**Background**

A firm hires ready-to-fly model helicopters of the 550 to 700 class to flying schools. They fly all day, land hard and are repaired between lessons. It needs a brushless tail servo: a small position-controlled actuator whose horn sets the pitch of the tail rotor. A slow or loose servo lets the tail wander.

**Goals**

- Stall torque 0.74 N m and 60° in 0.039 s, both at 8.4 V.
- Average load of 0.2 N m throughout a flight.
- Travel 60° each way from centre, with no overrun that could harm the servo's own parts.
- Free play at the horn no more than 0.7°.
- Gears and electrical parts changed with hand tools, without soldering.

**Constraints**

- 1,500 a year.
- Supply 6.0 to 8.4 V; command pulses of 760 µs at centre, up to 560 Hz; three-way receiver plug, 2.54 mm pitch.
- The body enters a frame opening of 41 x 20.5 mm. One end of the opening has a lead slot 8 mm wide and 6 mm deep.
- Four open 5 mm mounting holes on 49.5 x 10 mm. The output axis lies on the long centre line, 10 mm from the lead end of the body.
- No more than 30 mm below the mounting face and 17 mm above it.
- Horn fitting: standard 25-tooth spline, 6 mm nominal, with an M3 screw. The pushrod pulls 15 mm from the axis, no higher than the shaft's end.
- Mass no more than 85 g.
- Outdoor use with dust, cut grass and oil mist. Flying stops in rain.
- The maker is a precision engineering firm with machining, gear cutting, presswork and assembly. Its suppliers cast, mould, heat-treat, plate, print and build electronics.

## Design

## What the tail asks of the shaft

At 15 mm, 0.74 N m is a pushrod pull of 0.74/0.015 = 49 N. I place it at the shaft's tip, the worst height allowed. Stall lasts seconds; the 0.2 N m average sets the heating.

The 20 mm body leaves room for a motor 16 mm across. One 15 mm long gives 33,000 rpm at 8.4 V and 12 mN m at 5 A. Through lead, bridge and winding it stalls at 4.85 A, or 11.8 mN m. I take 0.68 as the efficiency of the gear train.

- Torque needs a ratio of at least 0.74/(0.0118 x 0.68) = 92.
- Speed allows about 115, if spinning up takes an estimated 4 ms of the 39.

I choose 102:1.

## Fitting 102:1 into a 20 mm body

| Choice | Alternative | Why it loses | Taken |
|---|---|---|---|
| Reduction | Three stages | The last stage can give only 32:12, since its wheel fills the body. The other two then need 6.2:1 each: 74 teeth to a pinion's 12, which at module 0.3 is 22 mm across | Four spur stages |
| Second gear's pin | Beside the motor shaft | It must clear the motor pinion by standing 3.5 mm off centre. The wheel then reaches 11.2 mm sideways; the room is 8.8 | Above the motor shaft, on a bridge |
| Output bearings | Both above the gear | With the same spacing the tip stands 19 mm above the mounting face, even with the full 30 mm used below it; 17 is allowed | One above, one inside the gear |
| Position feedback | Magnet and sensor chip | The chip must sit close to the output, 21 mm above the main board, so it needs a second board | Potentiometer under the output |
| Housing | Moulded plastic | It insulates the motor, and 1,500 sets a year hardly use a mould | Milled aluminium |

The axes lie in one line: output at x = -10.25 mm from mid-length, centre pin at 0.75, motor and short pin at 10.35. The potentiometer stands under the output and the motor at the far end. One board lies across the bottom.

## Four meshes on two pins

| Mesh | Module | Teeth | Wheel face |
|---|---|---|---|
| Motor to first gear | 0.3 | 14:50 | 1.2 mm |
| First to second | 0.3 | 14:50 | 1.5 mm |
| Second to third | 0.4 | 12:36 | 2.0 mm |
| Third to output | 0.5 | 12:32 | 4.0 mm |

A 12-tooth pinion needs a profile shift of about 0.3 to escape undercut. Pinions get +0.3 and wheels -0.3, which keeps the centres at 9.6 and 11.0 mm.

The last mesh carries 0.74/0.008 = 93 N. With a form factor of 0.25, tooth stress is 93/(4 x 0.5 x 0.25) = 186 N/mm². The mesh before it sees 39/(2 x 0.4 x 0.25) = 195 N/mm². Case-hardened 16MnCr5 endures about 430 N/mm², or 300 when the load reverses, so it suits both.

The first three gears are each a pinion pressed into a wheel, because a hob cannot cut a pinion close against a larger wheel. The pinion's own teeth, turned down, seat in a matching star-shaped hole, 0.04 mm tight over the tips. Stub and hole take no hard case.

Third and first gears share the centre pin, a 2 mm hardened dowel. The third gear's two tooth forces, 93 and 39 N, act the same way. Taken as a simple beam 14.1 mm long, the pin has a reaction of 42 N at its lower seat and sees 42 N x 8.6 mm/0.785 mm³ = 460 N/mm². A soft pin would not do.

## Holding the output shaft

Both bearings are 6 x 10 x 2.5 mm, rated 218 N static, with centres 9.8 mm apart. With horn and gear forces in their worst directions, the upper takes 49.3 x 16.55/9.8 + 98 x 3.75/9.8 = 121 N. The lower takes 95 N. It sits in the gear's underside and slips onto a post of the deck. The potentiometer shaft passes up through that post, and its split blade springs into a slot in the gear, so the feedback has no play.

A spring pin in the gear meets the ends of a curved recess at 70°. At stall torque it carries 0.74/0.0057 = 130 N; its double-shear rating of 2.82 kN means 1.41 kN in the one section loaded here. Bending governs, with 130 N x 1.45 mm/0.6 mm³ = 310 N/mm²; spring steel takes over 1,000. Braking from full speed should use about 4 of the 10° before the stop.

## Cases and seals

The middle case has a 2.5 mm deck, with gears above and electrical parts below. Its lips bottom in both covers, so metal sets the O-ring squeeze: 0.6 mm cord in a 0.5 mm gap. Four M2 x 28 screws enter from below and engage 5 mm of thread in the top case. A smaller O-ring closes the shaft hole.

## Pieces

| Piece | Material | Process and what it asks |
|---|---|---|
| Three cases | Aluminium 6061-T6 | Milled; rounded inside corners, related seats cut from one side |
| Output gear | 16MnCr5 | Turned, spline rolled, hobbed, case hardened, ground; a groove for the roll to run out |
| Wheels | 16MnCr5 | Turned, broached, hobbed, case hardened; holes open right through |
| Pinions 1 to 3 | 16MnCr5 | Turned, hobbed, case hardened, bore lapped; teeth run full length |
| Motor pinion | Brass C360 | Turned, broached, hobbed |
| Pin bushes | Phosphor bronze | Turned and reamed |
| Board | FR4, four layers | Etched, placed, reflowed |
| Insulating sheet, board pad | PET, silicone | Die cut; flat outlines |
| Grommet | NBR | Moulded; side core for the lead |

Motor, potentiometer, bearings, dowels, spring pin, washers, O-rings, screws, fuse and connectors are bought.

## Board, lead and heat

The board sits 0.7 mm deep in a recess of the middle case. A 2 mm silicone pad, squeezed to 1.5 mm, holds it up and leads its heat to the cover. The motor's pins are soldered straight into it.

The three-wire lead leaves through a grommet squeezed 0.2 mm a side in its notch, which relieves the solder joints. The potentiometer's wires end in a keyed plug, with slack to connect it while the board lies outside the case.

An 8 A chip fuse sits under the board, in the supply. Without it a short circuit on the board could start a fire. It must not open on a stall, because a fuse that blows in flight costs the tail: three quarters of its rating, a usual limit for lasting current, is 6 A, and a stall draws 4.85 A. Lead, bridge and shunt have 8.4/4.85 - 1.5 = 0.23 ohm, so a short through them can draw 6.0/0.23 = 26 A even at the lowest voltage. Whether the receiver's supply gives enough to open the fuse is to be tested.

At 0.2 N m the motor draws about 1.2 A, so the winding makes 1.2² x 1.5 = 2.2 W. I estimate a 25 K rise on the case.

## Building it and opening it again

1. Press the bush and pins into the deck; screw the potentiometer underneath.
2. Solder motor and lead to the board in a jig, plug in the potentiometer, slide the unit in from below and fit two motor screws from above.
3. Stack the first gear, washers, second gear, output gear, third gear and upper bearing. Grease them.
4. Fit seals, top case, bottom cover and the four case screws, with thread lock.

For repair, the gears lift out by hand. Motor, board and lead then come out as one unit on the two motor screws.

## Against the brief

- **Torque:** not yet shown. A cold winding gives 0.0118 x 102 x 0.68 = 0.82 N m at 8.4 V. One 25 K warmer has 1.65 ohm and stalls at 4.5 A, which leaves 0.75 N m. In flight the winding gets hotter than the case, and beyond about 30 K the torque falls below 0.74 N m. The efficiency is assumed, so this is to be measured warm; if it falls short, the ratio must rise towards 115.
- **Speed:** met by calculation without load, as servos are usually rated; 31 ms running plus 4 ms spinning up is 35 ms. At 0.2 N m the motor loses 1.2 x 1.73 = 2.1 of its 8.4 V, and running alone takes 41 ms. If the buyer, still to be asked, wants 39 ms under load, it needs a stronger motor. To be timed both ways.
- **0.2 N m average:** to be tested for temperature.
- **Travel:** ±60° met, with stops at ±70°. Freedom from harm is missed: it relies on the controller braking in time, which is to be tested, and a full-speed hit on a stop can damage the gears. Before release the first gear needs a clutch between wheel and pinion that slips just above stall torque, which is 0.0118 x 50/14 = 0.042 N m there. Still to be worked out are its spring and friction faces, in the 2.5 mm of height between the first wheel and the second. It is then to be tested with full-speed hits on both stops.
- **Free play:** to be tested. The meshes give 0.31° and pin play brings it to about 0.5°.
- **Repair:** met; motor, board and lead are exchanged together, the potentiometer with its wires and plug. The centre is then calibrated again.
- **Volume:** met; no process here needs more than 1,500 a year.
- **Supply and signal:** supply and receiver plug met; at 6.0 V torque falls to about 0.58 N m. Pulse response to be tested.
- **Frame:** met. The body is 40.5 x 20 mm, 26.8 below the mounting face and 15.4 above. The grommet is 6.4 wide and stands out 3.4, which leaves 2.6 mm of the slot for the lead to turn in. Holes and output axis are on their places.
- **Horn:** met, 25 teeth and M3.
- **Mass:** met on estimate, 70 g nominal; adding up the pieces gives about 76 g. To be weighed.
- **Dust and oil mist:** to be tested. The case screws have no seals, so the servo is not waterproof.
- **Hard landings, flying all day:** not shown. The shock that reaches the horn is to be worked out, and the wear of gears, pins and bushes tested.

A weak spot stays open: the potentiometer's track wears, which can let the tail wander. Before release its life under small, constant movements must be tested and a change interval set; if that is too short, a contactless sensor on a second board must replace it. Until the clutch is in, a linkage that jams at full speed can damage the gears too.

A graver one: there is no motor temperature sensor; firmware must turn down a long stall, which draws 41 W, and if it fails the servo can burn a hand or start a fire. The fuse doesn't help here, since it has to carry a stall. Safety in a long stall is therefore missed. Before release the board needs a heat sensor at the motor that turns the current down without the firmware, to be tested in lasting stalls at full and half current. Still to be worked out are a place where it follows the winding's heat, the circuit by which it acts on the bridge, and the temperature at which it starts. The model has neither the clutch nor the heat sensor.

design.py (build123d, millimetres) builds the pieces and their assembly, and ends with product, the parts list, where each made piece names the folder of its shop programs. Its other words: bodies: what moves as one, the first standing still; joins: how the copies of a body hold; joints: a tree, each at 0 in the pose drawn; couples: gears, screws, belts and cables; cables: drawn only; order: each copy with the way it comes from, and how far; show: about six seconds of the product at work; part_of: the larger machine; yearly: how many are made in a year; spec: the ratings, loads, sizes and flows of such a product; drives: what moves each axis; tools: tool points with their payload. Part 1 of 2:

FILE: design.py
"""Standard-size brushless tail servo: three milled cases, four spur stages, 0.74 N m and 60 degrees in 0.039 s at 8.4 V."""
import math

from build123d import *


# Names that end in _Z are heights above the servo's base. The lead leaves at -x.

# ---- Case outline and joints
CASE_L, CASE_W, CASE_R = 40.5, 20, 1.2
WALL = 1.2
EDGE = 0.3  # chamfer on the edges that show
LEAD_IN = 0.2  # chamfer on seats and lips
COVER_Z = 4.4  # rim of the bottom cover
SEAL_GAP = 0.5  # each case O-ring shows in this gap
RED_H = 17.9  # outer wall of the middle case
RIM, RIM_R = 0.6, 1.1  # the covers' rims round the lips of the middle case
LOWER_RIM_H, RIM_H = 1.7, 1  # of the bottom cover and of the top case
LIP_PLAY = 0.03  # a side
SEAL_CORD = 0.6  # keeps out dust and oil mist; the servo is not waterproof
MIDDLE_Z = COVER_Z - LOWER_RIM_H
RED_Z = COVER_Z + SEAL_GAP
TOP_Z = RED_Z + RED_H + SEAL_GAP
LIP_Z = TOP_Z + RIM_H
ROOM_R = CASE_W / 2 - WALL
SCREW_IN = 2.5  # case screws from both outer faces
SCREWS = [(i * (CASE_L / 2 - SCREW_IN), j * (CASE_W / 2 - SCREW_IN)) for i, j in ((-1, -1), (1, -1), (1, 1), (-1, 1))]
CASE_SCREW_D, CASE_SCREW_L, CASE_HEAD_D, CASE_HEAD_H = 2, 28, 3.5, 1.3  # JIS B 1111 pan head, length
CASE_HOLE, CASE_TAP_DRILL, CASE_TAP_L, CASE_DRILL_L = 2.2, 1.6, 5.8, 7.2

# ---- Gear train: (module, teeth, profile shift), 102:1
PRESSURE_ANGLE = 20
BACKLASH = {0.3: 0.02, 0.4: 0.015, 0.5: 0.012}  # of each gear, by its module; with the play on the pins the output loses 0.5 degrees
MOTOR_PINION, WHEEL_1 = (0.3, 14, 0.3), (0.3, 50, -0.3)
PINION_1, WHEEL_2 = (0.3, 14, 0.3), (0.3, 50, -0.3)
PINION_2, WHEEL_3 = (0.4, 12, 0.3), (0.4, 36, -0.3)
PINION_3, OUTPUT_WHEEL = (0.5, 12, 0.3), (0.5, 32, -0.3)
OUTPUT_X = -CASE_L / 2 + CASE_W / 2
CENTRE_X = OUTPUT_X + PINION_3[0] * (PINION_3[1] + OUTPUT_WHEEL[1]) / 2
MOTOR_X = CENTRE_X + WHEEL_1[0] * (MOTOR_PINION[1] + WHEEL_1[1]) / 2
TRAVEL, STOP_ANGLE = 60, 70  # each way from centre

# ---- Bottom cover
RELIEF_L, RELIEF_W, RELIEF_R = 5.1, 4.6, 2.1  # corner reliefs for the screw heads
FLOOR_Z, WELL_R = 0.9, 7.4  # well for the parts under the board
BOARD_T, BOARD_PLAY, BOARD_SUNK = 1, 0.1, 0.7  # a recess in the middle case locates and clocks the board
BOARD_R, BOARD_TOP_Z = ROOM_R - BOARD_PLAY, MIDDLE_Z + BOARD_SUNK
BOARD_Z = BOARD_TOP_Z - BOARD_T
LEDGE_Z, LEDGE_R = BOARD_Z - 0.15, ROOM_R + 0.2  # a thick or shifted board can't hold the cover off its seal
CUSHION_X, CUSHION_L, CUSHION_W, CUSHION_T, CUSHION_R = 1, 4, 11, 2, 1  # holds the board up and leads its heat to the cover
SHEET_T, SHEET_R, WINDOW_PLAY = 0.2, 7.2, 0.1

# ---- Middle case
DECK_UNDER_Z, DECK_Z = 18.9, 21.4
MOTOR_BORE, MOTOR_WALL = 16.1, 1
POST, POCKET_R = 5, 2.1  # corner posts and inside corners of the electronics pocket
BRIDGE_L = 14  # the motor's wall is cut back from side to side, so that the case bears on bare laminate only
RECESS_EDGE = 0.15  # leads the board in
PILOT_D, PILOT_H, PILOT_SEAT = 6, 1, 1.3  # motor pilot
TOWER_D, TOWER_BORE, TOWER_ROOF_Z, TOWER_Z = 8, 5.7, 23.3, 25.2  # carries the short pin over the motor pinion
BOSS_D, BOSS_H = 4.8, 1.5  # the tower's boss reaches up into the second wheel
PIN_FLOOR, PIN_VENT = 0.6, 1.5  # the short pin stops on this floor, clear of the motor's shaft
BOSS_Z = TOWER_Z + BOSS_H
GEAR_1_ROOM_R = 7.9
POST_D, POST_BORE = 6.9, 3.2  # carries the lower bearing
SMALL_SCREW_D, SMALL_SCREW_L, SMALL_HEAD_D, SMALL_HEAD_H = 1.6, 4, 3.2, 1.3  # ISO 7045
SMALL_HOLE, SMALL_TAP_DRILL = 1.8, 1.25
MOTOR_SCREW_Y, POT_SCREW_Y = 5.8, 6.6
SPOT_FACE_D, SPOT_FACE_H = 3.4, 0.2  # under the motor screws, which then engage one diameter
NOTCH_W, NOTCH_Z = 4.8, 7.2  # for the grommet

# ---- Top case
EAR_L, EAR_Z, EAR_T = 55, 26.8, 2.2
EAR_HOLE, EAR_SLOT, EAR_PITCH_X, EAR_PITCH_Y = 5, 2.4, 49.5, 10  # standard servo mount
EAR_EDGE, EAR_EDGE_X = 0.2, 22.6  # the ears' chamfer stops short of the body
FACE_Z, PAD_Z = 35.8, 37
PAD_W, PAD_END_X, PAD_R = 16.2, 18.1, 0.8
SCALLOP_X, SCALLOP_R = -3.6, 2.6
STEPS = [(12.6, 37.5), (9.6, 38)]  # the output boss: diameter, top
SHAFT_HOLE = 6.3
STOP_Z, CEILING_Z = 31.7, 34.3
GEAR_3_ROOM_R, BEARING_WAY = 7.9, 10.4
STOP_R, STOP_TRACK = 5.7, 2.2  # radius and width of the stop pin's recess, whose ends fit the pin closely

# ---- Bearings, pins and bushes
# Both bearings are MR106, 218 N static. At the rated stall, with the horn clocked the worst way, the lower one takes 95 N and the upper 121 N.
BEARING_BORE, BEARING_D, BEARING_W, BEARING_RELIEF_D = 6, 10, 2.5, 8.4
PRESS, LIGHT_PRESS = 0.02, 0.005  # interferences
SLIP, RUNNING_PLAY = 0.005, 0.01  # clearances of ground and lapped fits
PIN_SEAT = 2  # the pins follow the smallest reamer
PIN_D, PIN_TAPER = PIN_SEAT + LIGHT_PRESS, (0.35, 0.1)  # ISO 8734 m6; length and depth of its lead
GEAR_BORE = PIN_D + RUNNING_PLAY  # lapped to a plug gauge once the gear is hardened and pressed together
CENTRE_PIN_L, SHORT_PIN_L = 16, 12
STOP_PIN_D, STOP_PIN_L, STOP_PIN_WALL, STOP_PIN_SLIT, STOP_PIN_TAPER = 2, 5, 0.4, 0.24, 0.45  # ISO 8752 spring pin, as fitted
BUSH_SEAT, BUSH_SEAT_L, BUSH_L, FLANGE_D, FLANGE_T = 3.5, 1.9, 1.5, 4.5, 0.3
BUSH_DRILL, REAMER_SHORT = 3.4, 0.5  # a reamer stops short of a blind hole's floor
WASHER_BORE, WASHER_D, WASHER_T = 2.1, 3.2, 0.2
END_PLAY = 0.05

# ---- Compound gears: each pinion's teeth are turned down to a stub and pressed into its wheel
WHEEL_1_T, WHEEL_2_T, WHEEL_3_T = 1.2, 1.5, 2
HUB_2_D, HUB_2_H, CUP_2_D = 7.5, 2.5, 5.4  # the second wheel is cupped over the tower's boss
STUB_1, STUB_2, STUB_3 = (3.8, 4.4), (4.3, 5), (5.3, 6.2)  # the wheel's bore, and the stub over its teeth
STUB_TIGHT = 0.04  # over the tips, more than the quench moves the wheel's hole; stub and hole take no case, so they seat as a knurl does, on tips and flanks
STUB_3_PROUD = 0.15  # the third pinion stands out of its wheel, whose teeth pass under the flange of the short pin's bush
PINION_1_L, PINION_2_L, PINION_3_L = 5.4, 6.95, 6.55
TOOTH_EDGE = 0.1
GEAR_1_Z = DECK_Z + FLANGE_T + END_PLAY
GEAR_2_Z = TOWER_Z + WASHER_T + END_PLAY
WASHER_1_Z = GEAR_1_Z + PINION_1_L
GEAR_3_Z = WASHER_1_Z + WASHER_T + END_PLAY
WHEEL_3_Z = GEAR_3_Z + PINION_3_L - STUB_3_PROUD - WHEEL_3_T

# ---- Output gear
OUTPUT_Z, OUTPUT_HUB_D, OUTPUT_HUB_H, OUTPUT_T = 24.4, 12, 3, 4
SHOULDER_D, OUTPUT_PLAY = 6.6, 0.1  # the end play lies above the upper bearing
SHOULDER_Z = CEILING_Z - OUTPUT_PLAY
JOURNAL_D, LOWER_SEAT_D = BEARING_BORE - SLIP, BEARING_D - LIGHT_PRESS  # g5 and M7: the upper bearing slides on after the gears
NECK_D, NECK_Z, SHAFT_SEAL_CORD = 5.1, 36.9, 0.7  # groove of the shaft O-ring, and run-out of the spline's roll
SPLINE_TEETH, SPLINE_D, SPLINE_ROOT = 25, 5.9, 5.43  # standard 25T servo spline, 6 mm nominal
SPLINE_VEE, SPLINE_FLAT = 90, 0.12  # rolled, with straight flanks and a flat root: tooth and gap are equal at mid depth
SPLINE_L, TIP_Z = 4, 42.2
HORN_THREAD, HORN_TAP_DRILL, HORN_TAP_L, HORN_DRILL_L = 3, 2.5, 6, 7.5  # M3 for the horn screw
HOLLOW_H = BEARING_W + 1.5  # lightens the gear, and lets the bearing's shoulder touch one ring only
SLOT_L, SLOT_W, SLOT_H, SLOT_EDGE = 4.2, 1.5, 2.1, 0.4  # drives the potentiometer
STOP_PIN_SEAT = 2.4  # drilled: the spring pin takes up what hardening moves
SPIGOT_D, SPIGOT_Z = BEARING_BORE - RUNNING_PLAY, OUTPUT_Z + BEARING_W  # the lower bearing slips on by hand
OUTPUT_FACE_Z = OUTPUT_Z + OUTPUT_HUB_H + OUTPUT_T

# ---- Motor
MOTOR_D, MOTOR_L, MOTOR_SHAFT_L, MOTOR_TAP_L = 16, 15, 4.1, 2.2
MOTOR_SHAFT_D, MOTOR_FLAT = 2, 0.25  # the flat is as long as the pinion, which stops on its shoulder
MAGNET_D, MAGNET_L, AIR_GAP = 6, 10, 0.2
MOTOR_PINION_L, BOND_GAP = 2.6, 0.02  # the flat carries the torque, and retaining compound keeps the pinion on
MOTOR_PINION_BORE, MOTOR_PINION_PILOT = MOTOR_SHAFT_D + BOND_GAP, MOTOR_SHAFT_D - 2 * MOTOR_FLAT
MOTOR_PIN_L, PHASE_PIN_D, HALL_PIN_D = 2.2, 0.8, 0.45
PHASE_PINS = [(-3.6, -4.2), (-5.4, 0), (-3.6, 4.2)]  # from the motor's axis
HALL_PINS = [(4.8, 1.27 * k) for k in range(-2, 3)]

# ---- Potentiometer
POT_L, POT_W, POT_H, POT_R, POT_EAR_W, POT_EAR_T = 11, 9.5, 4.5, 2, 3.4, 1.5
POT_PILOT_D, POT_PILOT_H, POT_SHAFT_D, POT_BLADE_T, POT_BLADE_L = 5, 0.8, 3, 1.56, 2.1
POT_SLIT, POT_SLIT_L, WIPER_T = 0.5, 6, 1  # the split blade springs into its slot, so the feedback has no play
POT_TABS, POT_TAB_L = [(2.5 * k, -3.7) for k in (-1, 0, 1)], 1.8
SOCKET_X, SOCKET_Y, SOCKET_PITCH = -9.3, -5.9, 1  # its lead ends in a JST SH plug
SOCKET_L, SOCKET_W, SOCKET_H, SOCKET_FLOOR = 5, 2.9, 4.25, 1.3
POT_PLUG_L, POT_PLUG_W, POT_PLUG_H, POT_PLUG_KEY, POT_PLUG_GRIP = 4, 2, 5, 0.5, 1

# ---- Lead, grommet and board pads
WIRE_D, WIRE_Z = 1.2, 5.9
POT_WIRE_D, POT_WIRE_PITCH, POT_WIRE_R = 0.6, 0.8, 2.25  # size, spacing and least bend
POT_LOOP_X, POT_LOOP_Y, POT_LOOP_R = -6.4, 2.4, 5.4  # the slack lies above the board's parts
COLLAR_W, COLLAR_H, COLLAR_T, COLLAR_R = 6.4, 4, 1.1, 0.6
NOSE_W, NOSE_H, NOSE_L, NOSE_R, NOSE_TAPER = 5.8, 3.5, 2.3, 1.1, 4
WAY_W, WAY_H = 3 * WIRE_D, WIRE_D  # for the lead
SQUEEZE = 0.2  # a side: the notch shuts the neck on the lead, and so relieves its solder joints
INNER_W, INNER_T, INNER_RISE = 5.7, 0.9, 0.8  # flange behind the wall
LEAD_PADS = [(-14.4, 2 * k) for k in (1, 0, -1)]  # ground, supply, pulse
LEAD_HOLE, PHASE_HOLE, HALL_HOLE = 0.9, 1, 0.65
FUSE_X, FUSE_L, FUSE_W, FUSE_H = -10.5, 3.2, 1.6, 0.6  # 1206 chip under the board, in line with the supply's pad
PLUG_L, PLUG_W, PLUG_H, PLUG_PITCH, PLUG_KEY = 14, 7.9, 2.6, 2.54, 0.6  # JR servo plug
LEAD_LEGS = [(6.5, 80), (12, 0), (10, -85), (10, -85), (8, 0)]

UP = (Align.CENTER, Align.CENTER, Align.MIN)
DOWN = (Align.CENTER, Align.CENTER, Align.MAX)


# ---------------------------------------------------------------- outlines
def polar(radius, angle):
    return radius * math.cos(math.radians(angle)), radius * math.sin(math.radians(angle))


def tip_d(gear):
    module, teeth, shift = gear
    return module * (teeth + 2 + 2 * shift)


def root_d(gear):
    module, teeth, shift = gear
    return module * (teeth - 2.5 + 2 * shift)


def half_tooth(gear, radius):
    """Half the angle that an involute tooth takes at that radius."""
    module, teeth, shift = gear
    alpha = math.radians(PRESSURE_ANGLE)
    base = module * teeth / 2 * math.cos(alpha)
    local = math.acos(min(base / radius, 1))
    thickness = module * (math.pi / 2 + 2 * shift * math.tan(alpha)) - BACKLASH[module]
    return math.degrees(thickness / (module * teeth) + math.tan(alpha) - alpha - math.tan(local) + local)


def toothed(gear, inner=None, outer=None, thinner=0.0):
    """The outline of a spur gear with rounded roots, or cut off between two diameters; a tooth lies on +x."""
    module, teeth, _ = gear
    low, high = (inner or root_d(gear)) / 2, (outer or tip_d(gear)) / 2
    foot = low if inner else low + module / 4
    flank = [(r, half_tooth(gear, r) - math.degrees(thinner / 2 / r)) for r in (foot, (foot + high) / 2, high)]
    with BuildSketch() as outline:
        with BuildLine():
            for k in range(teeth):
                at, pitch = k * 360 / teeth, 360 / teeth
                rising = [polar(r, at - half) for r, half in flank]
                falling = [polar(r, at + half) for r, half in reversed(flank)]
                ThreePointArc(*rising)
                ThreePointArc(rising[-1], polar(high, at), falling[0])
                ThreePointArc(*falling)
                ThreePointArc(falling[-1], polar(low, at + pitch / 2), polar(foot, at + pitch - flank[0][1]))
        make_face()
    return outline.sketch


def case_outline(inset=0.0, radius=CASE_R):
    with BuildSketch() as outline:
        RectangleRounded(CASE_L - 2 * inset, CASE_W - 2 * inset, radius)
    return outline.sketch


def oval(radius):
    """The round-ended room inside the cases."""
    with BuildSketch() as outline:
        SlotCenterToCenter(-2 * OUTPUT_X, 2 * radius)
    return outline.sketch


def corner_reliefs():
    with BuildSketch() as outline:
        with GridLocations(CASE_L, CASE_W, 2, 2):
            RectangleRounded(2 * RELIEF_L, 2 * RELIEF_W, RELIEF_R)
    return outline.sketch


def electronics_pocket():
    with BuildSketch() as outline:
        with Locations((OUTPUT_X - ROOM_R, 0)):
            Rectangle(MOTOR_X - OUTPUT_X + ROOM_R, 2 * ROOM_R, align=(Align.MIN, Align.CENTER))
        with Locations((MOTOR_X, 0)):
            Circle(MOTOR_BORE / 2 + MOTOR_WALL, mode=Mode.SUBTRACT)
        with GridLocations(CASE_L, CASE_W, 2, 2):
            Rectangle(2 * POST, 2 * POST, mode=Mode.SUBTRACT)
        fillet(outline.vertices().group_by(Axis.X)[-1], POCKET_R)
        fillet(outline.vertices().group_by(Axis.X)[0], POCKET_R)
        corners = outline.vertices().filter_by_position(Axis.X, POST - CASE_L / 2 - 0.01, POST - CASE_L / 2 + 0.01)
        fillet(corners.filter_by(lambda v: abs(v.Y) > ROOM_R - 0.01), POCKET_R)
        fillet(corners.filter_by(lambda v: abs(v.Y) < ROOM_R - 0.01), POST - WALL - POCKET_R - 0.1)
    return outline.sketch


def bridge_outline():
    with BuildSketch() as outline:
        with Locations((MOTOR_X - MOTOR_BORE / 2, 0)):
            RectangleRounded(BRIDGE_L, 2 * ROOM_R, POCKET_R)
    return outline.sketch


def board_seat():
    """Where the middle case bears on the board's top face."""
    recess, pocket, bridge = oval(ROOM_R), electronics_pocket(), bridge_outline()
    with BuildSketch() as outline:
        add(recess)
        add([pocket, bridge], mode=Mode.SUBTRACT)
        with Locations((MOTOR_X, 0)):
            Circle(MOTOR_BORE / 2, mode=Mode.SUBTRACT)
    return outline.sketch


def tower_outline(x, d):
    """A round post of the deck, cut back where the first wheel passes."""
    with BuildSketch() as outline:
        with Locations((x, 0)):
            Circle(d / 2)
        with Locations((CENTRE_X, 0)):
            Circle(GEAR_1_ROOM_R, mode=Mode.SUBTRACT)
    return outline.sketch


def ear_outline():
    with BuildSketch() as outline:
        RectangleRounded(EAR_L, CASE_W, CASE_R)
        with GridLocations(EAR_PITCH_X, EAR_PITCH_Y, 2, 2):
            Circle(EAR_HOLE / 2, mode=Mode.SUBTRACT)
        with GridLocations(EAR_L, EAR_PITCH_Y, 2, 2):
            Rectangle(EAR_L - EAR_PITCH_X, EAR_SLOT, mode=Mode.SUBTRACT)
    return outline.sketch


def pad_outline():
    with BuildSketch() as outline:
        with Locations((OUTPUT_X, 0)):
            Circle(PAD_W / 2)
            Rectangle(PAD_END_X - OUTPUT_X, PAD_W, align=(Align.MIN, Align.CENTER))
        with Locations((SCALLOP_X, -PAD_W / 2), (SCALLOP_X, PAD_W / 2)):
            Circle(SCALLOP_R, mode=Mode.SUBTRACT)
        fillet(outline.vertices().filter_by(lambda v: v.X > OUTPUT_X + 1 and abs(v.Y) > PAD_W / 2 - 0.01), PAD_R)
    return outline.sketch


def upper_room():
    """Room under the ceiling for gears 2 and 3 and the way of the upper bearing."""
    with BuildSketch() as outline:
        with Locations(((CENTRE_X - OUTPUT_X) / 2, 0)):
            SlotCenterToCenter(-OUTPUT_X - CENTRE_X, 2 * GEAR_3_ROOM_R)
        with Locations((OUTPUT_X, 0)):
            Circle(BEARING_WAY / 2)
    return outline.sketch


def stop_track():
    """The stop pin's curved recess; the pin meets its ends at STOP_ANGLE."""
    half = STOP_ANGLE - math.degrees((STOP_TRACK - STOP_PIN_D) / 2 / STOP_R)
    with BuildSketch() as outline:
        SlotArc(Edge.make_circle(STOP_R, Plane((OUTPUT_X, 0, 0)), 180 - half, 180 + half), STOP_TRACK)
    return outline.sketch


def turned(profile):
    """The half section of a round piece, from (diameter, height) corners."""
    with BuildSketch(Plane.XZ) as section:
        Polygon(*[(d / 2, z) for d, z in profile], align=None)
    return section.sketch


def seat(d, depth, way=1):
    """Profile of a flat-bottomed seat with a lead-in, from its mouth at height 0."""
    return [(0, 0), (d + 2 * LEAD_IN, 0), (d, way * LEAD_IN), (d, way * depth), (0, way * depth)]


def bush_seat(way):
    reamed = BUSH_SEAT_L - REAMER_SHORT
    return [*seat(BUSH_SEAT, reamed, way)[:-1], (BUSH_DRILL, way * reamed), (BUSH_DRILL, way * BUSH_SEAT_L), (0, way * BUSH_SEAT_L)]


def drill_point(d, angle=140):
    return d / 2 / math.tan(math.radians(angle / 2))


def outer_edges(part, z):
    """The outer edges of the flat faces at that height."""
    faces = part.faces().filter_by(Plane.XY).filter_by_position(Axis.Z, z - 1e-3, z + 1e-3)
    return [edge for face in faces for edge in face.outer_wire().edges()]


# ---------------------------------------------------------------- cases
def make_bottom_cover():
    outline, recess, reliefs = case_outline(), case_outline(RIM, RIM_R), corner_reliefs()
    board_room, well = oval(LEDGE_R), oval(WELL_R)
    with BuildPart() as cover:
        extrude(outline, amount=COVER_Z)
        extrude(reliefs, amount=CASE_HEAD_H, mode=Mode.SUBTRACT)
        chamfer(outer_edges(cover, 0), EDGE)
        extrude(Pos(0, 0, MIDDLE_Z) * recess, amount=LOWER_RIM_H, mode=Mode.SUBTRACT)  # takes the lower lip
        extrude(Pos(0, 0, LEDGE_Z) * board_room, amount=MIDDLE_Z - LEDGE_Z, mode=Mode.SUBTRACT)  # the board's ledge
        extrude(Pos(0, 0, FLOOR_Z) * well, amount=BOARD_Z - FLOOR_Z, mode=Mode.SUBTRACT)
        with Locations(*SCREWS):
            Hole(CASE_HOLE / 2)
    return cover.part


def make_middle_case():
    """Its origin lies on the face of the lower lip."""
    outline, lip, tray = case_outline(), case_outline(RIM + LIP_PLAY, RIM_R), oval(ROOM_R)
    post, tower, boss = tower_outline(OUTPUT_X, POST_D), tower_outline(MOTOR_X, TOWER_D), tower_outline(MOTOR_X, BOSS_D)
    pocket, bridge = electronics_pocket(), bridge_outline()
    deck, under, height = DECK_Z - MIDDLE_Z, DECK_UNDER_Z - MIDDLE_Z, LIP_Z - MIDDLE_Z
    with BuildPart() as case:
        extrude(lip, amount=height)
        chamfer(outer_edges(case, 0) + outer_edges(case, height), LEAD_IN)
        extrude(Pos(0, 0, RED_Z - MIDDLE_Z) * outline, amount=RED_H)
        # Gear deck with the bearing post and the tower
        extrude(Pos(0, 0, deck) * tray, amount=height - deck, mode=Mode.SUBTRACT)
        extrude(Pos(0, 0, deck) * post, amount=OUTPUT_Z - DECK_Z)
        extrude(Pos(0, 0, deck) * tower, amount=TOWER_Z - DECK_Z)
        extrude(Pos(0, 0, TOWER_Z - MIDDLE_Z) * boss, amount=BOSS_H)
        with Locations((OUTPUT_X, 0, deck)):
            Cylinder(SPIGOT_D / 2, SPIGOT_Z - DECK_Z, align=UP)
        chamfer(outer_edges(case, SPIGOT_Z - MIDDLE_Z), LEAD_IN)
        # The board's recess, and rooms for the motor and the electronics
        extrude(tray, amount=BOARD_SUNK, mode=Mode.SUBTRACT)
        chamfer(case.faces().sort_by(Axis.Z)[0].inner_wires()[0].edges(), RECESS_EDGE)
        extrude(pocket, amount=under, dir=(0, 0, 1), mode=Mode.SUBTRACT)
        extrude(bridge, amount=RED_Z - MIDDLE_Z, mode=Mode.SUBTRACT)
        with Locations((MOTOR_X, 0)):
            Cylinder(MOTOR_BORE / 2, under, align=UP, mode=Mode.SUBTRACT)
            Cylinder(TOWER_BORE / 2, TOWER_ROOF_Z - MIDDLE_Z, align=UP, mode=Mode.SUBTRACT)
            Hole(PIN_VENT / 2)
        with Locations((OUTPUT_X, 0)):
            Hole(POST_BORE / 2)
        # Seats of the motor's and the potentiometer's pilots, of the pin bush and of the short pin
        for x, z, profile in (
            (MOTOR_X, under, seat(PILOT_D, PILOT_SEAT)),
            (OUTPUT_X, under, seat(POT_PILOT_D, PILOT_H)),
            (CENTRE_X, deck, bush_seat(-1)),
            (MOTOR_X, BOSS_Z - MIDDLE_Z, seat(PIN_SEAT, BOSS_Z - TOWER_ROOF_Z - PIN_FLOOR, -1)),
        ):
            revolve(Pos(x, 0, z) * turned(profile), Axis((x, 0, 0), (0, 0, 1)), mode=Mode.SUBTRACT)
        with Locations((MOTOR_X, -MOTOR_SCREW_Y, deck), (MOTOR_X, MOTOR_SCREW_Y, deck)):
            Hole(SMALL_HOLE / 2)
            Cylinder(SPOT_FACE_D / 2, SPOT_FACE_H, align=DOWN, mode=Mode.SUBTRACT)
        with Locations((OUTPUT_X, -POT_SCREW_Y), (OUTPUT_X, POT_SCREW_Y)):
            Hole(SMALL_SCREW_D / 2)  # M1.6
        with Locations(*SCREWS):
            Hole(CASE_HOLE / 2)
        with Locations((-CASE_L / 2, 0)):
            Box(4 * WALL, NOTCH_W, NOTCH_Z - MIDDLE_Z, align=UP, mode=Mode.SUBTRACT)
    return case.part


def make_top_case():
    """Its origin lies on the rim."""
    outline, recess, ears, pad = case_outline(), case_outline(RIM, RIM_R), ear_outline(), pad_outline()
    room, upper, track = oval(ROOM_R), upper_room(), stop_track()
    face, ceiling, stop = FACE_Z - TOP_Z, CEILING_Z - TOP_Z, STOP_Z - TOP_Z
    with BuildPart() as case:
        extrude(Pos(0, 0, EAR_Z - TOP_Z) * ears, amount=EAR_T)
        chamfer(outer_edges(case, EAR_Z + EAR_T - TOP_Z), EAR_EDGE)
        with BuildSketch(Plane.XY.offset(EAR_Z - TOP_Z)):
            Rectangle(2 * EAR_EDGE_X, CASE_W)
            with GridLocations(EAR_PITCH_X, EAR_PITCH_Y, 2, 2):
                Circle(EAR_HOLE / 2 + EDGE, mode=Mode.SUBTRACT)
        extrude(amount=EAR_T)
        extrude(outline, amount=face)
        chamfer(outer_edges(case, face), EDGE)
        extrude(Pos(0, 0, face) * pad, amount=PAD_Z - FACE_Z, dir=(0, 0, 1))
        chamfer(outer_edges(case, PAD_Z - TOP_Z), EDGE)
        for d, z in STEPS:
            with Locations((OUTPUT_X, 0, PAD_Z - TOP_Z)):
                Cylinder(d / 2, z - PAD_Z, align=UP)
            chamfer(outer_edges(case, z - TOP_Z), EDGE)
        # Recess for the upper lip, gear rooms and the stop pin's track
        extrude(recess, amount=RIM_H, mode=Mode.SUBTRACT)
        extrude(room, amount=stop, mode=Mode.SUBTRACT)
        extrude(upper, amount=ceiling, dir=(0, 0, 1), mode=Mode.SUBTRACT)
        extrude(track, amount=ceiling, dir=(0, 0, 1), mode=Mode.SUBTRACT)
        # Seats of the bearing and the pin bushes
        for x, profile in ((OUTPUT_X, seat(BEARING_D, BEARING_W)), (CENTRE_X, bush_seat(1)), (MOTOR_X, bush_seat(1))):
            revolve(Pos(x, 0, ceiling) * turned(profile), Axis((x, 0, 0), (0, 0, 1)), mode=Mode.SUBTRACT)
        with Locations((OUTPUT_X, 0, ceiling)):
            Cylinder(BEARING_RELIEF_D / 2, BEARING_W + LEAD_IN, align=UP, mode=Mode.SUBTRACT)
            Hole(SHAFT_HOLE / 2)
        with Locations((OUTPUT_X, 0, ceiling + BEARING_W + LEAD_IN)):
            Cone(SHAFT_HOLE / 2 + LEAD_IN, SHAFT_HOLE / 2, LEAD_IN, align=UP, mode=Mode.SUBTRACT)  # leads the O-ring in
        # M2 for the case screws
        with Locations(*[(x, y, RIM_H) for x, y in SCREWS]):
            Cylinder(CASE_SCREW_D / 2, CASE_TAP_L, align=UP, mode=Mode.SUBTRACT)
            Cylinder(CASE_TAP_DRILL / 2, CASE_DRILL_L, align=UP, mode=Mode.SUBTRACT)
    return case.part


# ---------------------------------------------------------------- gears
def blank(d, length, bore=0.0):
    """Profile of a plain gear blank with broken tooth ends."""
    return [(bore, 0), (d - 2 * TOOTH_EDGE, 0), (d, TOOTH_EDGE), (d, length - TOOTH_EDGE), (d - 2 * TOOTH_EDGE, length), (bore, length)]


def pinion_profile(gear, length, stub, stub_l):
    """The stub is at the bottom."""
    d, stub_d = tip_d(gear), stub[1] + STUB_TIGHT
    return [(GEAR_BORE, 0), (stub_d - 2 * LEAD_IN, 0), (stub_d, LEAD_IN), (stub_d, stub_l), (d, stub_l), *blank(d, length, GEAR_BORE)[3:]]


PINION_1_PROFILE = pinion_profile(PINION_1, PINION_1_L, STUB_1, WHEEL_1_T)
PINION_2_PROFILE = pinion_profile(PINION_2, PINION_2_L, STUB_2, WHEEL_2_T + HUB_2_H - BOSS_H)
PINION_3_PROFILE = pinion_profile(PINION_3, PINION_3_L, STUB_3, WHEEL_3_T + STUB_3_PROUD)
MOTOR_PINION_PROFILE = [*blank(tip_d(MOTOR_PINION), MOTOR_PINION_L, MOTOR_PINION_BORE), (MOTOR_PINION_PILOT, MOTOR_PINION_L - MOTOR_FLAT), (MOTOR_PINION_PILOT, MOTOR_FLAT)]
WHEEL_1_PROFILE = blank(tip_d(WHEEL_1), WHEEL_1_T, STUB_1[0])
WHEEL_2_PROFILE = [*blank(tip_d(WHEEL_2), WHEEL_2_T, STUB_2[0])[:5], (HUB_2_D, WHEEL_2_T), *blank(HUB_2_D, WHEEL_2_T + HUB_2_H, STUB_2[0])[3:]]
WHEEL_3_PROFILE = blank(tip_d(WHEEL_3), WHEEL_3_T, STUB_3[0])


def tooth_gaps(gear):
    """What the hob takes from a blank."""
    outer = tip_d(gear) + TOOTH_EDGE / 2
    teeth = toothed(gear, outer=outer)
    with BuildSketch() as gaps:
        Circle(outer)
        add(teeth, mode=Mode.SUBTRACT)
    return gaps.sketch


def spline_grooves():
    """The V grooves of the horn spline, each drawn on a little past the teeth's tips."""
    root, rim = SPLINE_ROOT / 2, SPLINE_D / 2 + TOOTH_EDGE / 2
    mouth = SPLINE_FLAT / 2 + (rim - root) * math.tan(math.radians(SPLINE_VEE / 2))
    with BuildSketch() as grooves:
        with PolarLocations(0, SPLINE_TEETH):
            Polygon((root, -SPLINE_FLAT / 2), (rim, -mouth), (rim, mouth), (root, SPLINE_FLAT / 2), align=None)
    return grooves.sketch


def flatted(d):
    """The section of the motor's shaft, or of the hole that fits it; the flat lies toward +x."""
    with BuildSketch() as outline:
        Circle(d / 2)
        with Locations((d / 2, 0)):
            Rectangle(2 * MOTOR_FLAT, d, mode=Mode.SUBTRACT)
    return outline.sketch


def star(pinion, stub):
    """A wheel's hole, which takes the stub teeth of its pinion."""
    return toothed(pinion, stub[0] - PRESS, stub[1], PRESS)


def spur_gear(profile, gear, face, broached=None, cup=None):
    """A turned blank with teeth over its face; broached is the outline of its hole, cup the diameter and depth of a recess below."""
    section, gaps = turned(profile), tooth_gaps(gear)
    with BuildPart() as part:
        revolve(section, Axis.Z)
        extrude(gaps, amount=face, dir=(0, 0, 1), mode=Mode.SUBTRACT)
        if cup:
            Cylinder(cup[0] / 2, cup[1], align=UP, mode=Mode.SUBTRACT)
        if broached:
            extrude(broached, amount=max(z for _, z in profile), dir=(0, 0, 1), mode=Mode.SUBTRACT)
    return part.part


def make_motor_pinion():
    return spur_gear(MOTOR_PINION_PROFILE, MOTOR_PINION, MOTOR_PINION_L, flatted(MOTOR_PINION_BORE))


def make_pinion_1():
    return spur_gear(PINION_1_PROFILE, PINION_1, PINION_1_L)


def make_pinion_2():
    return spur_gear(PINION_2_PROFILE, PINION_2, PINION_2_L)


def make_pinion_3():
    return spur_gear(PINION_3_PROFILE, PINION_3, PINION_3_L)


def make_wheel_1():
    return spur_gear(WHEEL_1_PROFILE, WHEEL_1, WHEEL_1_T, star(PINION_1, STUB_1))


def make_wheel_2():
    return spur_gear(WHEEL_2_PROFILE, WHEEL_2, WHEEL_2_T, star(PINION_2, STUB_2), (CUP_2_D, BOSS_H))


def make_wheel_3():
    return spur_gear(WHEEL_3_PROFILE, WHEEL_3, WHEEL_3_T, star(PINION_3, STUB_3))


def output_profile():
    """The outside of the output gear, from the hub's face to the spline's tip."""
    wheel = tip_d(OUTPUT_WHEEL)
    face, shoulder, neck, tip = (z - OUTPUT_Z for z in (OUTPUT_FACE_Z, SHOULDER_Z, NECK_Z, TIP_Z))
    return [
        (OUTPUT_HUB_D - 2 * TOOTH_EDGE, 0), (OUTPUT_HUB_D, TOOTH_EDGE), (OUTPUT_HUB_D, OUTPUT_HUB_H),
        *[(d, OUTPUT_HUB_H + z) for d, z in blank(wheel, OUTPUT_T)[1:5]],
        (SHOULDER_D + 2 * EDGE, face), (SHOULDER_D, face + EDGE), (SHOULDER_D, shoulder), (JOURNAL_D, shoulder),
        (JOURNAL_D, neck - LEAD_IN), (JOURNAL_D - 2 * LEAD_IN, neck), (NECK_D, neck), (NECK_D, tip - SPLINE_L), (SPLINE_D, tip - SPLINE_L), (SPLINE_D, tip - EDGE), (SPLINE_D - 2 * EDGE, tip),
    ]


def make_output_gear():
    tip, face = TIP_Z - OUTPUT_Z, OUTPUT_FACE_Z - OUTPUT_Z
    section, bearing_seat = turned([(0, 0), *output_profile(), (0, tip)]), turned(seat(LOWER_SEAT_D, BEARING_W))
    gaps, grooves = tooth_gaps(OUTPUT_WHEEL), spline_grooves()
    with BuildPart() as gear:
        revolve(section, Axis.Z)
        extrude(Pos(0, 0, OUTPUT_HUB_H) * gaps, amount=OUTPUT_T, dir=(0, 0, 1), mode=Mode.SUBTRACT)
        extrude(Pos(0, 0, tip - SPLINE_L) * grooves, amount=SPLINE_L, dir=(0, 0, 1), mode=Mode.SUBTRACT)
        # Seat of the lower bearing and slot for the potentiometer's blade
        revolve(bearing_seat, Axis.Z, mode=Mode.SUBTRACT)
        Cylinder(BEARING_RELIEF_D / 2, HOLLOW_H, align=UP, mode=Mode.SUBTRACT)
        with BuildSketch(Plane.XY.offset(HOLLOW_H)):
            SlotOverall(SLOT_L, SLOT_W)
        extrude(amount=SLOT_H, mode=Mode.SUBTRACT)
        chamfer(gear.faces().filter_by(Plane.XY).sort_by_distance((0, SLOT_L / 2, HOLLOW_H))[0].inner_wires()[0].edges(), SLOT_EDGE)
        with Locations((0, 0, tip)):
            CounterSinkHole(HORN_THREAD / 2, HORN_THREAD / 2 + LEAD_IN, HORN_TAP_L, 90)
            Cylinder(HORN_TAP_DRILL / 2, HORN_DRILL_L, align=DOWN, mode=Mode.SUBTRACT)
        with Locations((-STOP_R, 0, face)):
            Cylinder(STOP_PIN_D / 2, STOP_PIN_SEAT, align=DOWN, mode=Mode.SUBTRACT)
    return gear.part


BUSH_PROFILE = [(FLANGE_D, -FLANGE_T), (FLANGE_D, 0), (BUSH_SEAT + PRESS, 0), (BUSH_SEAT + PRESS, BUSH_L - LEAD_IN), (BUSH_SEAT + PRESS - 2 * LEAD_IN, BUSH_L)]


def pin_bush(bore):
    """Its origin lies on the flange's seating face"""
    section = turned([(bore, -FLANGE_T), *BUSH_PROFILE, (bore, BUSH_L)])
    with BuildPart() as bush:
        revolve(section, Axis.Z)
        chamfer(bush.edges().filter_by(GeomType.CIRCLE).group_by(Axis.Z)[0].sort_by(SortBy.RADIUS)[0], LEAD_IN)
    return bush.part


def make_deck_bush():
    """Pressing it into the deck closes its bore further on the centre pin, which is also captive between two blind seats."""
    return pin_bush(PIN_SEAT)


def make_cover_bush():
    return pin_bush(GEAR_BORE)


# ---------------------------------------------------------------- board, sheet and grommet
def board_holes():
    on_motor = lambda pins: [(MOTOR_X + x, y) for x, y in pins]
    return {"lead": (LEAD_PADS, LEAD_HOLE), "phase": (on_motor(PHASE_PINS), PHASE_HOLE), "hall": (on_motor(HALL_PINS), HALL_HOLE)}


def make_control_board():
    outline = oval(BOARD_R)
    with BuildPart() as board:
        extrude(outline, amount=BOARD_T)
        for places, d in board_holes().values():
            with Locations(*places):
                Hole(d / 2)
    return board.part


def make_insulating_sheet():
    outline = oval(SHEET_R)
    with BuildPart() as sheet:
        extrude(outline, amount=SHEET_T)
        with BuildSketch():
            with Locations((CUSHION_X, 0)):
                RectangleRounded(CUSHION_L + 2 * WINDOW_PLAY, CUSHION_W + 2 * WINDOW_PLAY, CUSHION_R)
        extrude(amount=SHEET_T, mode=Mode.SUBTRACT)
    return sheet.part


def make_board_pad():
    with BuildPart() as pad:
        with BuildSketch():
            RectangleRounded(CUSHION_L, CUSHION_W, CUSHION_R)
        extrude(amount=CUSHION_T)
    return pad.part


def make_grommet():
    """Its origin lies on the case's end face, in the middle of the lead."""
    neck_top, neck_low, foot, board = (z - WIRE_Z for z in (NOTCH_Z, RED_Z, MIDDLE_Z, BOARD_TOP_Z))
    standing = (Align.MIN, Align.CENTER, Align.MIN)
    with BuildPart() as grommet:
        with BuildSketch(Plane.YZ):
            RectangleRounded(COLLAR_W, COLLAR_H, COLLAR_R)
        extrude(amount=-COLLAR_T)
        with BuildSketch(Plane.YZ.offset(-COLLAR_T)):
            RectangleRounded(NOSE_W, NOSE_H, NOSE_R)
        extrude(amount=-NOSE_L, taper=NOSE_TAPER)
        # Neck in the notch, a foot that continues the lip behind the O-ring, and the inner flange
        with Locations((0, 0, neck_low)):
            Box(WALL, NOTCH_W + 2 * SQUEEZE, neck_top + SQUEEZE - neck_low, align=standing)
        with Locations((RIM + LIP_PLAY, 0, foot)):
            Box(WALL - RIM - LIP_PLAY, NOTCH_W + SQUEEZE, neck_low - foot, align=standing)
        with Locations((WALL, 0, board)):
            Box(INNER_T, INNER_W, neck_top + INNER_RISE - board, align=standing)
        with BuildSketch(Plane.YZ):
            SlotOverall(WAY_W, WAY_H)
        extrude(amount=COLLAR_T + NOSE_L, both=True, mode=Mode.SUBTRACT)
    return grommet.part


# ---------------------------------------------------------------- bought parts
def make_motor_stator():
    """Can, winding and Hall sensors; the front face lies on z = 0"""
    with BuildPart() as stator:
        Cylinder(MOTOR_D / 2, MOTOR_L, align=DOWN)
        Cylinder((PILOT_D - PRESS) / 2, PILOT_H, align=UP)
        chamfer(outer_edges(stator, 0) + outer_edges(stator, PILOT_H), LEAD_IN)
        with Locations((0, 0, -MOTOR_L / 2)):
            Cylinder(MAGNET_D / 2 + AIR_GAP, MAGNET_L + 2 * END_PLAY, mode=Mode.SUBTRACT)
        Hole((MOTOR_SHAFT_D + END_PLAY) / 2)
        with Locations((0, -MOTOR_SCREW_Y), (0, MOTOR_SCREW_Y)):
            Cylinder(SMALL_SCREW_D / 2, MOTOR_TAP_L, align=DOWN, mode=Mode.SUBTRACT)
        for pins, d in ((PHASE_PINS, PHASE_PIN_D), (HALL_PINS, HALL_PIN_D)):
            with Locations(*[(x, y, -MOTOR_L) for x, y in pins]):
                Cylinder(d / 2, MOTOR_PIN_L, align=DOWN)
    return stator.part


def make_motor_rotor():
    """Magnet and flatted shaft; z = 0 is the motor's front face"""
    shoulder, end = MOTOR_SHAFT_L - MOTOR_PINION_L, flatted(MOTOR_SHAFT_D)
    with BuildPart() as rotor:
        with Locations((0, 0, shoulder)):
            Cylinder(MOTOR_SHAFT_D / 2, shoulder + MOTOR_L, align=DOWN)
        extrude(Pos(0, 0, shoulder) * end, amount=MOTOR_PINION_L)
        chamfer(outer_edges(rotor, MOTOR_SHAFT_L), TOOTH_EDGE)
        with Locations((0, 0, -MOTOR_L / 2)):
            Cylinder(MAGNET_D / 2, MAGNET_L)
    return rotor.part


def make_potentiometer_body():
    """The mounting face lies on z = 0"""
    with BuildPart() as body:
        with BuildSketch():
            RectangleRounded(POT_L, POT_W, POT_R)
        extrude(amount=-POT_H)
        with BuildSketch():
            SlotCenterToCenter(2 * POT_SCREW_Y, POT_EAR_W, rotation=90)
        extrude(amount=-POT_EAR_T)
        Cylinder((POT_PILOT_D - END_PLAY) / 2, POT_PILOT_H, align=UP)
        with Locations((0, -POT_SCREW_Y), (0, POT_SCREW_Y)):
            Hole(SMALL_HOLE / 2)
        with Locations((0, 0, POT_PILOT_H)):
            Cylinder((POT_SHAFT_D + END_PLAY) / 2, POT_H, align=DOWN, mode=Mode.SUBTRACT)
        with Locations((0, 0, -POT_H / 2)):
            Cylinder(POT_SHAFT_D + END_PLAY, WIPER_T + 2 * END_PLAY, mode=Mode.SUBTRACT)
        with Locations(*[(x, y, -POT_H) for x, y in POT_TABS]):
            Box(1, 0.3, POT_TAB_L, align=DOWN)
    return body.part


def make_potentiometer_shaft():
    tail, blade = POT_PILOT_H - POT_H + END_PLAY, OUTPUT_Z + HOLLOW_H - LEAD_IN - DECK_UNDER_Z
    tip = blade + POT_BLADE_L
    with BuildPart() as shaft:
        with Locations((0, 0, tail)):
            Cylinder(POT_SHAFT_D / 2, tip - tail, align=UP)
        with Locations((0, 0, -POT_H / 2)):
            Cylinder(POT_SHAFT_D, WIPER_T)  # wiper disc
        with Locations(*[(0, side * (POT_BLADE_T + POT_SHAFT_D) / 2, blade) for side in (-1, 1)]):
            Box(POT_SHAFT_D, POT_SHAFT_D, POT_BLADE_L, align=UP, mode=Mode.SUBTRACT)
        chamfer(outer_edges(shaft, tip), LEAD_IN)
        with Locations((0, 0, tip)):
            Box(POT_SHAFT_D, POT_SLIT, POT_SLIT_L, align=DOWN, mode=Mode.SUBTRACT)
    return shaft.part


def pot_plug_outline(length=POT_PLUG_L):
    """Two ribs at its rear corners key the plug."""
    with BuildSketch() as outline:
        Rectangle(length, POT_PLUG_W)
        with Locations((0, POT_PLUG_W / 2)):
            Rectangle(POT_PLUG_L - 2 * POT_PLUG_KEY, POT_PLUG_KEY, mode=Mode.SUBTRACT)
    return outline.sketch


def make_potentiometer_socket():
    """It stands on the board's top face, and its end walls grip the plug"""
    way = pot_plug_outline(POT_PLUG_L - 2 * PRESS)
    with BuildPart() as socket:
        Box(SOCKET_L, SOCKET_W, SOCKET_H, align=UP)
        extrude(Pos(0, 0, SOCKET_FLOOR) * way, amount=SOCKET_H, mode=Mode.SUBTRACT)
        chamfer(socket.faces().sort_by(Axis.Z)[-1].inner_wires()[0].edges(), TOOTH_EDGE)
    return socket.part


def make_potentiometer_plug():
    """Its nose lies on z = 0, and the wires enter beside the grip"""
    outline = pot_plug_outline()
    with BuildPart() as plug:
        extrude(outline, amount=POT_PLUG_H)
        with Locations((0, 0, POT_PLUG_H)):
            Box(SOCKET_L, POT_PLUG_W, POT_PLUG_GRIP, align=DOWN)
    return plug.part


def make_fuse():
    """It hangs from the board's underside, which lies on z = 0"""
    with BuildPart() as fuse:
        Box(FUSE_L, FUSE_W, FUSE_H, align=DOWN)
    return fuse.part


def ring(bore, outside, width):
    with BuildPart() as part:
        Cylinder(outside / 2, width, align=UP)
        Hole(bore / 2)
    return part.part


def make_bearing_inner():
    depth = (BEARING_D - BEARING_BORE) / 4
    with BuildPart() as inner:
        Cylinder((BEARING_BORE + depth) / 2, BEARING_W, align=UP)
        with Locations((0, 0, BEARING_W / 2)):
            Cylinder((BEARING_D - depth) / 2 + TOOTH_EDGE, BEARING_W / 2)
        Hole(BEARING_BORE / 2)
    return inner.part


def make_bearing_outer():
    depth = (BEARING_D - BEARING_BORE) / 4
    with BuildPart() as outer:
        Cylinder(BEARING_D / 2, BEARING_W, align=UP)
        chamfer(outer.edges().filter_by(GeomType.CIRCLE), TOOTH_EDGE)
        Hole((BEARING_D - depth) / 2)
        with Locations((0, 0, BEARING_W / 2)):
            Cylinder((BEARING_D - depth) / 2 + TOOTH_EDGE + PRESS, BEARING_W / 2 + 2 * PRESS, mode=Mode.SUBTRACT)  # raceway
    return outer.part


def make_dowel(length):
    lead, end = PIN_TAPER[0], PIN_D - 2 * PIN_TAPER[1]
    section = turned([(0, 0), (end, 0), (PIN_D, lead), (PIN_D, length - lead), (end, length), (0, length)])
    with BuildPart() as pin:
        revolve(section, Axis.Z)
    return pin.part


def make_stop_pin():
    """Its slit lies in the line of the load."""
    with BuildPart() as pin:
        Cylinder(STOP_PIN_D / 2, STOP_PIN_L, align=UP)
        chamfer(pin.edges().filter_by(GeomType.CIRCLE), STOP_PIN_TAPER, STOP_PIN_WALL / 2)
        Hole(STOP_PIN_D / 2 - STOP_PIN_WALL)
        with Locations((0, -STOP_PIN_D / 2)):
            Box(STOP_PIN_SLIT, STOP_PIN_D, STOP_PIN_L, align=UP, mode=Mode.SUBTRACT)
    return pin.part


def make_pan_screw(d, length, head_d, head_h):
    with BuildPart() as screw:
        Cylinder(head_d / 2, head_h, align=UP)
        fillet(outer_edges(screw, head_h), head_h / 2)
        Cylinder(d / 2, length, align=DOWN)
        chamfer(outer_edges(screw, -length), d / 10)
        with BuildSketch(Plane.XY.offset(head_h)):
            Rectangle(d, d / 4)
            Rectangle(d / 4, d)
        extrude(amount=-0.7 * head_h, mode=Mode.SUBTRACT)  # cross recess
    return screw.part


def make_case_o_ring():
    """As stretched round a lip of the middle case."""
    path = case_outline(RIM + LIP_PLAY - SEAL_CORD / 2, RIM_R + SEAL_CORD / 2).face().outer_wire()
    with BuildPart() as seal:
        with BuildSketch(Plane(path @ 0, z_dir=path % 0)):
            Circle(SEAL_CORD / 2)
        sweep(path=path)
    return seal.part


def make_shaft_o_ring():
    with BuildPart() as seal:
        Torus((NECK_D + SHAFT_SEAL_CORD) / 2, SHAFT_SEAL_CORD / 2)
    return seal.part


def make_plug():
    """The wires enter at x = 0; two chamfered edges key it"""
    with BuildPart() as plug:
        Box(PLUG_L, PLUG_W, PLUG_H, align=(Align.MIN, Align.CENTER, Align.MIN))
        chamfer(plug.edges().filter_by(Axis.X).group_by(Axis.Z)[-1], PLUG_KEY)
        with Locations(*[(PLUG_L, k * PLUG_PITCH, PLUG_H / 2) for k in (-1, 0, 1)]):
            Box(PLUG_L, 0.9, 0.9, mode=Mode.SUBTRACT)  # contact ways
        with Locations(*[(PLUG_L / 2, k * PLUG_PITCH, PLUG_H) for k in (-1, 0, 1)]):
            Box(PLUG_L / 4, 1.4, PLUG_KEY, mode=Mode.SUBTRACT)  # latch windows
    return plug.part


# ---------------------------------------------------------------- places
def meshing(angle, gear, toward, mate):
    """The angle of a gear that meshes with one at that angle, and lies in the direction toward from it."""
    return toward + 180 + 180 / mate[1] - (angle - toward) * gear[1] / mate[1]


def at(x, z, angle=0.0, y=0.0, flipped=False):
    return Pos(x, y, z) * Rot(0, 0, angle) * Rot(180 * flipped, 0, 0)


GEAR_3_ANGLE = meshing(0, OUTPUT_WHEEL, 0, PINION_3)
GEAR_2_ANGLE = meshing(GEAR_3_ANGLE, WHEEL_3, 0, PINION_2)
GEAR_1_ANGLE = meshing(GEAR_2_ANGLE, WHEEL_2, 180, PINION_1)
MOTOR_ANGLE = meshing(GEAR_1_ANGLE, WHEEL_1, 0, MOTOR_PINION)
NOSE_X = -CASE_L / 2 - COLLAR_T - NOSE_L

def on_lead(legs, side=0.0):
    """Place and heading after so many legs of the lead, to one side of its middle."""
    x, y, heading = NOSE_X, 0, 180
    for length, turn in LEAD_LEGS[:legs]:
        dx, dy = polar(length, heading + turn / 2)
        x, y, heading = x + dx, y + dy, heading + turn
    dx, dy = polar(side, heading - 90)
    return x + dx, y + dy, heading


def lead_wire(k, colour):
    """From its pad through the grommet, down to the floor, and fanned out to the plug."""
    side, last = (1 - k) * WIRE_D, len(LEAD_LEGS)
    course = [*(on_lead(legs, side) for legs in range(last)), on_lead(last, (1 - k) * PLUG_PITCH)]
    heights = [WIRE_Z, WIRE_Z, *[PLUG_H / 2] * (last - 1)]
    return {"d": WIRE_D, "finish": f"{colour} plastic", "through": [
        ["case", [*LEAD_PADS[k], BOARD_TOP_Z], [-0.35, 0, 1]],
        ["case", [-CASE_L / 2 + WALL + INNER_T, side, WIRE_Z], [-1, 0, 0]],
        *[["case", [x, y, z], [*polar(1, heading), 0]] for (x, y, heading), z in zip(course, heights)],
    ]}


def pot_wire(k, colour):
    """From its tab to the plug, in a loop of some 40 that lets the board lie outside the case while it is plugged in."""
    (x, y), z, r = POT_TABS[k], DECK_UNDER_Z - POT_H - POT_TAB_L, POT_WIRE_R
    loop, arch = POT_LOOP_R - k * POT_WIRE_PITCH, r + (2 - k) * POT_WIRE_PITCH
    plug_x, plug_z = SOCKET_X + (k - 1) * SOCKET_PITCH, BOARD_TOP_Z + SOCKET_FLOOR + POT_PLUG_H
    return {"d": POT_WIRE_D, "finish": f"{colour} plastic", "through": [
        ["case", [OUTPUT_X + x, y, z], [0, 0, -1]],
        ["case", [OUTPUT_X + x, y + r, z - r], [0, 1, 0]],
        ["case", [POT_LOOP_X - loop, POT_LOOP_Y, z - r], [0, 1, 0]],
        ["case", [POT_LOOP_X, POT_LOOP_Y + loop, z - r], [1, 0, 0]],
        ["case", [POT_LOOP_X + loop, POT_LOOP_Y, z - r], [0, -1, 0]],
        ["case", [plug_x + arch, SOCKET_Y, plug_z + arch], [-1, 0, 0]],
        ["case", [plug_x, SOCKET_Y, plug_z], [0, 0, -1]],
    ]}


if __name__ == "__main__":
    bush, case_o_ring, washer = make_cover_bush(), make_case_o_ring(), ring(WASHER_BORE, WASHER_D, WASHER_T)
    case_screw = make_pan_screw(CASE_SCREW_D, CASE_SCREW_L, CASE_HEAD_D, CASE_HEAD_H)
    small_screw = make_pan_screw(SMALL_SCREW_D, SMALL_SCREW_L, SMALL_HEAD_D, SMALL_HEAD_H)
    inner_ring, outer_ring = make_bearing_inner(), make_bearing_outer()
    plug_x, plug_y, plug_angle = on_lead(len(LEAD_LEGS))
    assembly = Compound(children=[
        at(0, MIDDLE_Z) * make_middle_case(),  # Middle case-1
        at(0, TOP_Z) * make_top_case(),  # Top case-1
        at(0, 0) * make_bottom_cover(),  # Bottom cover-1
        *[at(0, z) * case_o_ring for z in (RED_Z - SEAL_GAP / 2, TOP_Z - SEAL_GAP / 2)],  # Case O-ring
        *[at(x, CASE_HEAD_H, y=y, flipped=True) * case_screw for x, y in SCREWS],  # Case screw
        at(MOTOR_X, DECK_UNDER_Z) * make_motor_stator(),  # Motor stator-1
        at(MOTOR_X, DECK_UNDER_Z, MOTOR_ANGLE) * make_motor_rotor(),  # Motor rotor-1
        at(MOTOR_X, DECK_UNDER_Z + MOTOR_SHAFT_L - MOTOR_PINION_L, MOTOR_ANGLE) * make_motor_pinion(),  # Motor pinion-1
        *[at(MOTOR_X, DECK_Z - SPOT_FACE_H, y=y) * small_screw for y in (-MOTOR_SCREW_Y, MOTOR_SCREW_Y)],  # Motor screw
        at(CENTRE_X, DECK_Z, flipped=True) * make_deck_bush(),  # Deck bush-1
        *[at(x, CEILING_Z) * bush for x in (CENTRE_X, MOTOR_X)],  # Cover bush
        at(CENTRE_X, DECK_Z - BUSH_SEAT_L) * make_dowel(CENTRE_PIN_L),  # Centre pin-1
        at(MOTOR_X, TOWER_ROOF_Z + PIN_FLOOR) * make_dowel(SHORT_PIN_L),  # Short pin-1
        at(CENTRE_X, WASHER_1_Z) * washer,  # Thrust washer-1
        at(MOTOR_X, BOSS_Z) * washer,  # Thrust washer-2
        at(CENTRE_X, GEAR_1_Z, GEAR_1_ANGLE) * make_wheel_1(),  # First wheel-1
        at(CENTRE_X, GEAR_1_Z, GEAR_1_ANGLE) * make_pinion_1(),  # First pinion-1
        at(MOTOR_X, GEAR_2_Z, GEAR_2_ANGLE) * make_wheel_2(),  # Second wheel-1
        at(MOTOR_X, GEAR_2_Z + BOSS_H, GEAR_2_ANGLE) * make_pinion_2(),  # Second pinion-1
        at(CENTRE_X, WHEEL_3_Z, GEAR_3_ANGLE) * make_wheel_3(),  # Third wheel-1
        at(CENTRE_X, GEAR_3_Z + PINION_3_L, GEAR_3_ANGLE, flipped=True) * make_pinion_3(),  # Third pinion-1
        at(OUTPUT_X, OUTPUT_Z) * make_output_gear(),  # Output gear-1
        at(OUTPUT_X - STOP_R, OUTPUT_FACE_Z - STOP_PIN_SEAT) * make_stop_pin(),  # Stop pin-1
        at(OUTPUT_X, OUTPUT_Z) * inner_ring,  # Lower bearing inner ring-1
        at(OUTPUT_X, OUTPUT_Z) * outer_ring,  # Lower bearing outer ring-1
        at(OUTPUT_X, SHOULDER_Z) * inner_ring,  # Upper bearing inner ring-1
        at(OUTPUT_X, SHOULDER_Z) * outer_ring,  # Upper bearing outer ring-1
        at(OUTPUT_X, (NECK_Z + TIP_Z - SPLINE_L) / 2) * make_shaft_o_ring(),  # Shaft O-ring-1
        at(OUTPUT_X, DECK_UNDER_Z) * make_potentiometer_body(),  # Potentiometer body-1
        at(OUTPUT_X, DECK_UNDER_Z) * make_potentiometer_shaft(),  # Potentiometer shaft-1
        *[at(OUTPUT_X, DECK_UNDER_Z - POT_EAR_T, y=y, flipped=True) * small_screw for y in (-POT_SCREW_Y, POT_SCREW_Y)],  # Potentiometer screw
        at(SOCKET_X, BOARD_TOP_Z + SOCKET_FLOOR, y=SOCKET_Y) * make_potentiometer_plug(),  # Potentiometer plug-1
        at(SOCKET_X, BOARD_TOP_Z, y=SOCKET_Y) * make_potentiometer_socket(),  # Potentiometer socket-1
        at(0, BOARD_Z) * make_control_board(),  # Control board-1
        at(FUSE_X, BOARD_Z) * make_fuse(),  # Fuse-1
        at(0, FLOOR_Z) * make_insulating_sheet(),  # Insulating sheet-1
        at(CUSHION_X, FLOOR_Z) * make_board_pad(),  # Board pad-1
        at(-CASE_L / 2, WIRE_Z) * make_grommet(),  # Grommet-1
        at(plug_x, 0, plug_angle, plug_y) * make_plug(),  # Plug-1
    ])


def thread(male, d, pitch, x, y, start, end):
    return {"male": male, "d": d, "pitch": pitch, "from": [x, y, start], "to": [x, y, end]}


def made(folder, material, finish):
    return {"folder": folder, "material": material, "finish": finish}


def bought(name, material, finish, grams):
    return {"bought": name, "material": material, "finish": finish, "grams": grams}


def hinge(name, moves, x):
    return {"name": name, "type": "hinge", "on": "case", "moves": moves, "at": [x, 0, DECK_Z], "axis": [0, 0, 1]}


def put(*copies, way=1, travel=25):
    return {"put": list(copies), "from": [0, 0, way], "travel": travel}


def first(*copies):
    return {"put": list(copies)}


CASE_METAL, BUSH_METAL = "aluminium 6061-T6", "phosphor bronze"
GEAR_STEEL = "case-hardening steel 16MnCr5"  # all wheels and pinions but the motor's are case hardened
MOTOR = "brushless inner-rotor motor 16 x 15 with Hall sensors, 2 mm shaft with flat, 8.4 V, 33000 rpm, 1.5 ohm, 12 mN m at 5 A"
POTENTIOMETER = "servo potentiometer 5k linear, 220 deg, 3 mm shaft with split blade"
BEARING = "ball bearing MR106 open, 6 x 10 x 2.5, 218 N static"
STALL_TORQUE, SECONDS_FOR_60, HORN_R = 0.74, 0.039, 15
HORN_FORCE = round(1000 * STALL_TORQUE / HORN_R)

product = {
    "name": "Brushless tail servo",
    "yearly": 1500,
    "pieces": {
        "Top case": made("top_case", CASE_METAL, "aluminium"),
        "Middle case": made("middle_case", CASE_METAL, "#f0141e anodised aluminium"),
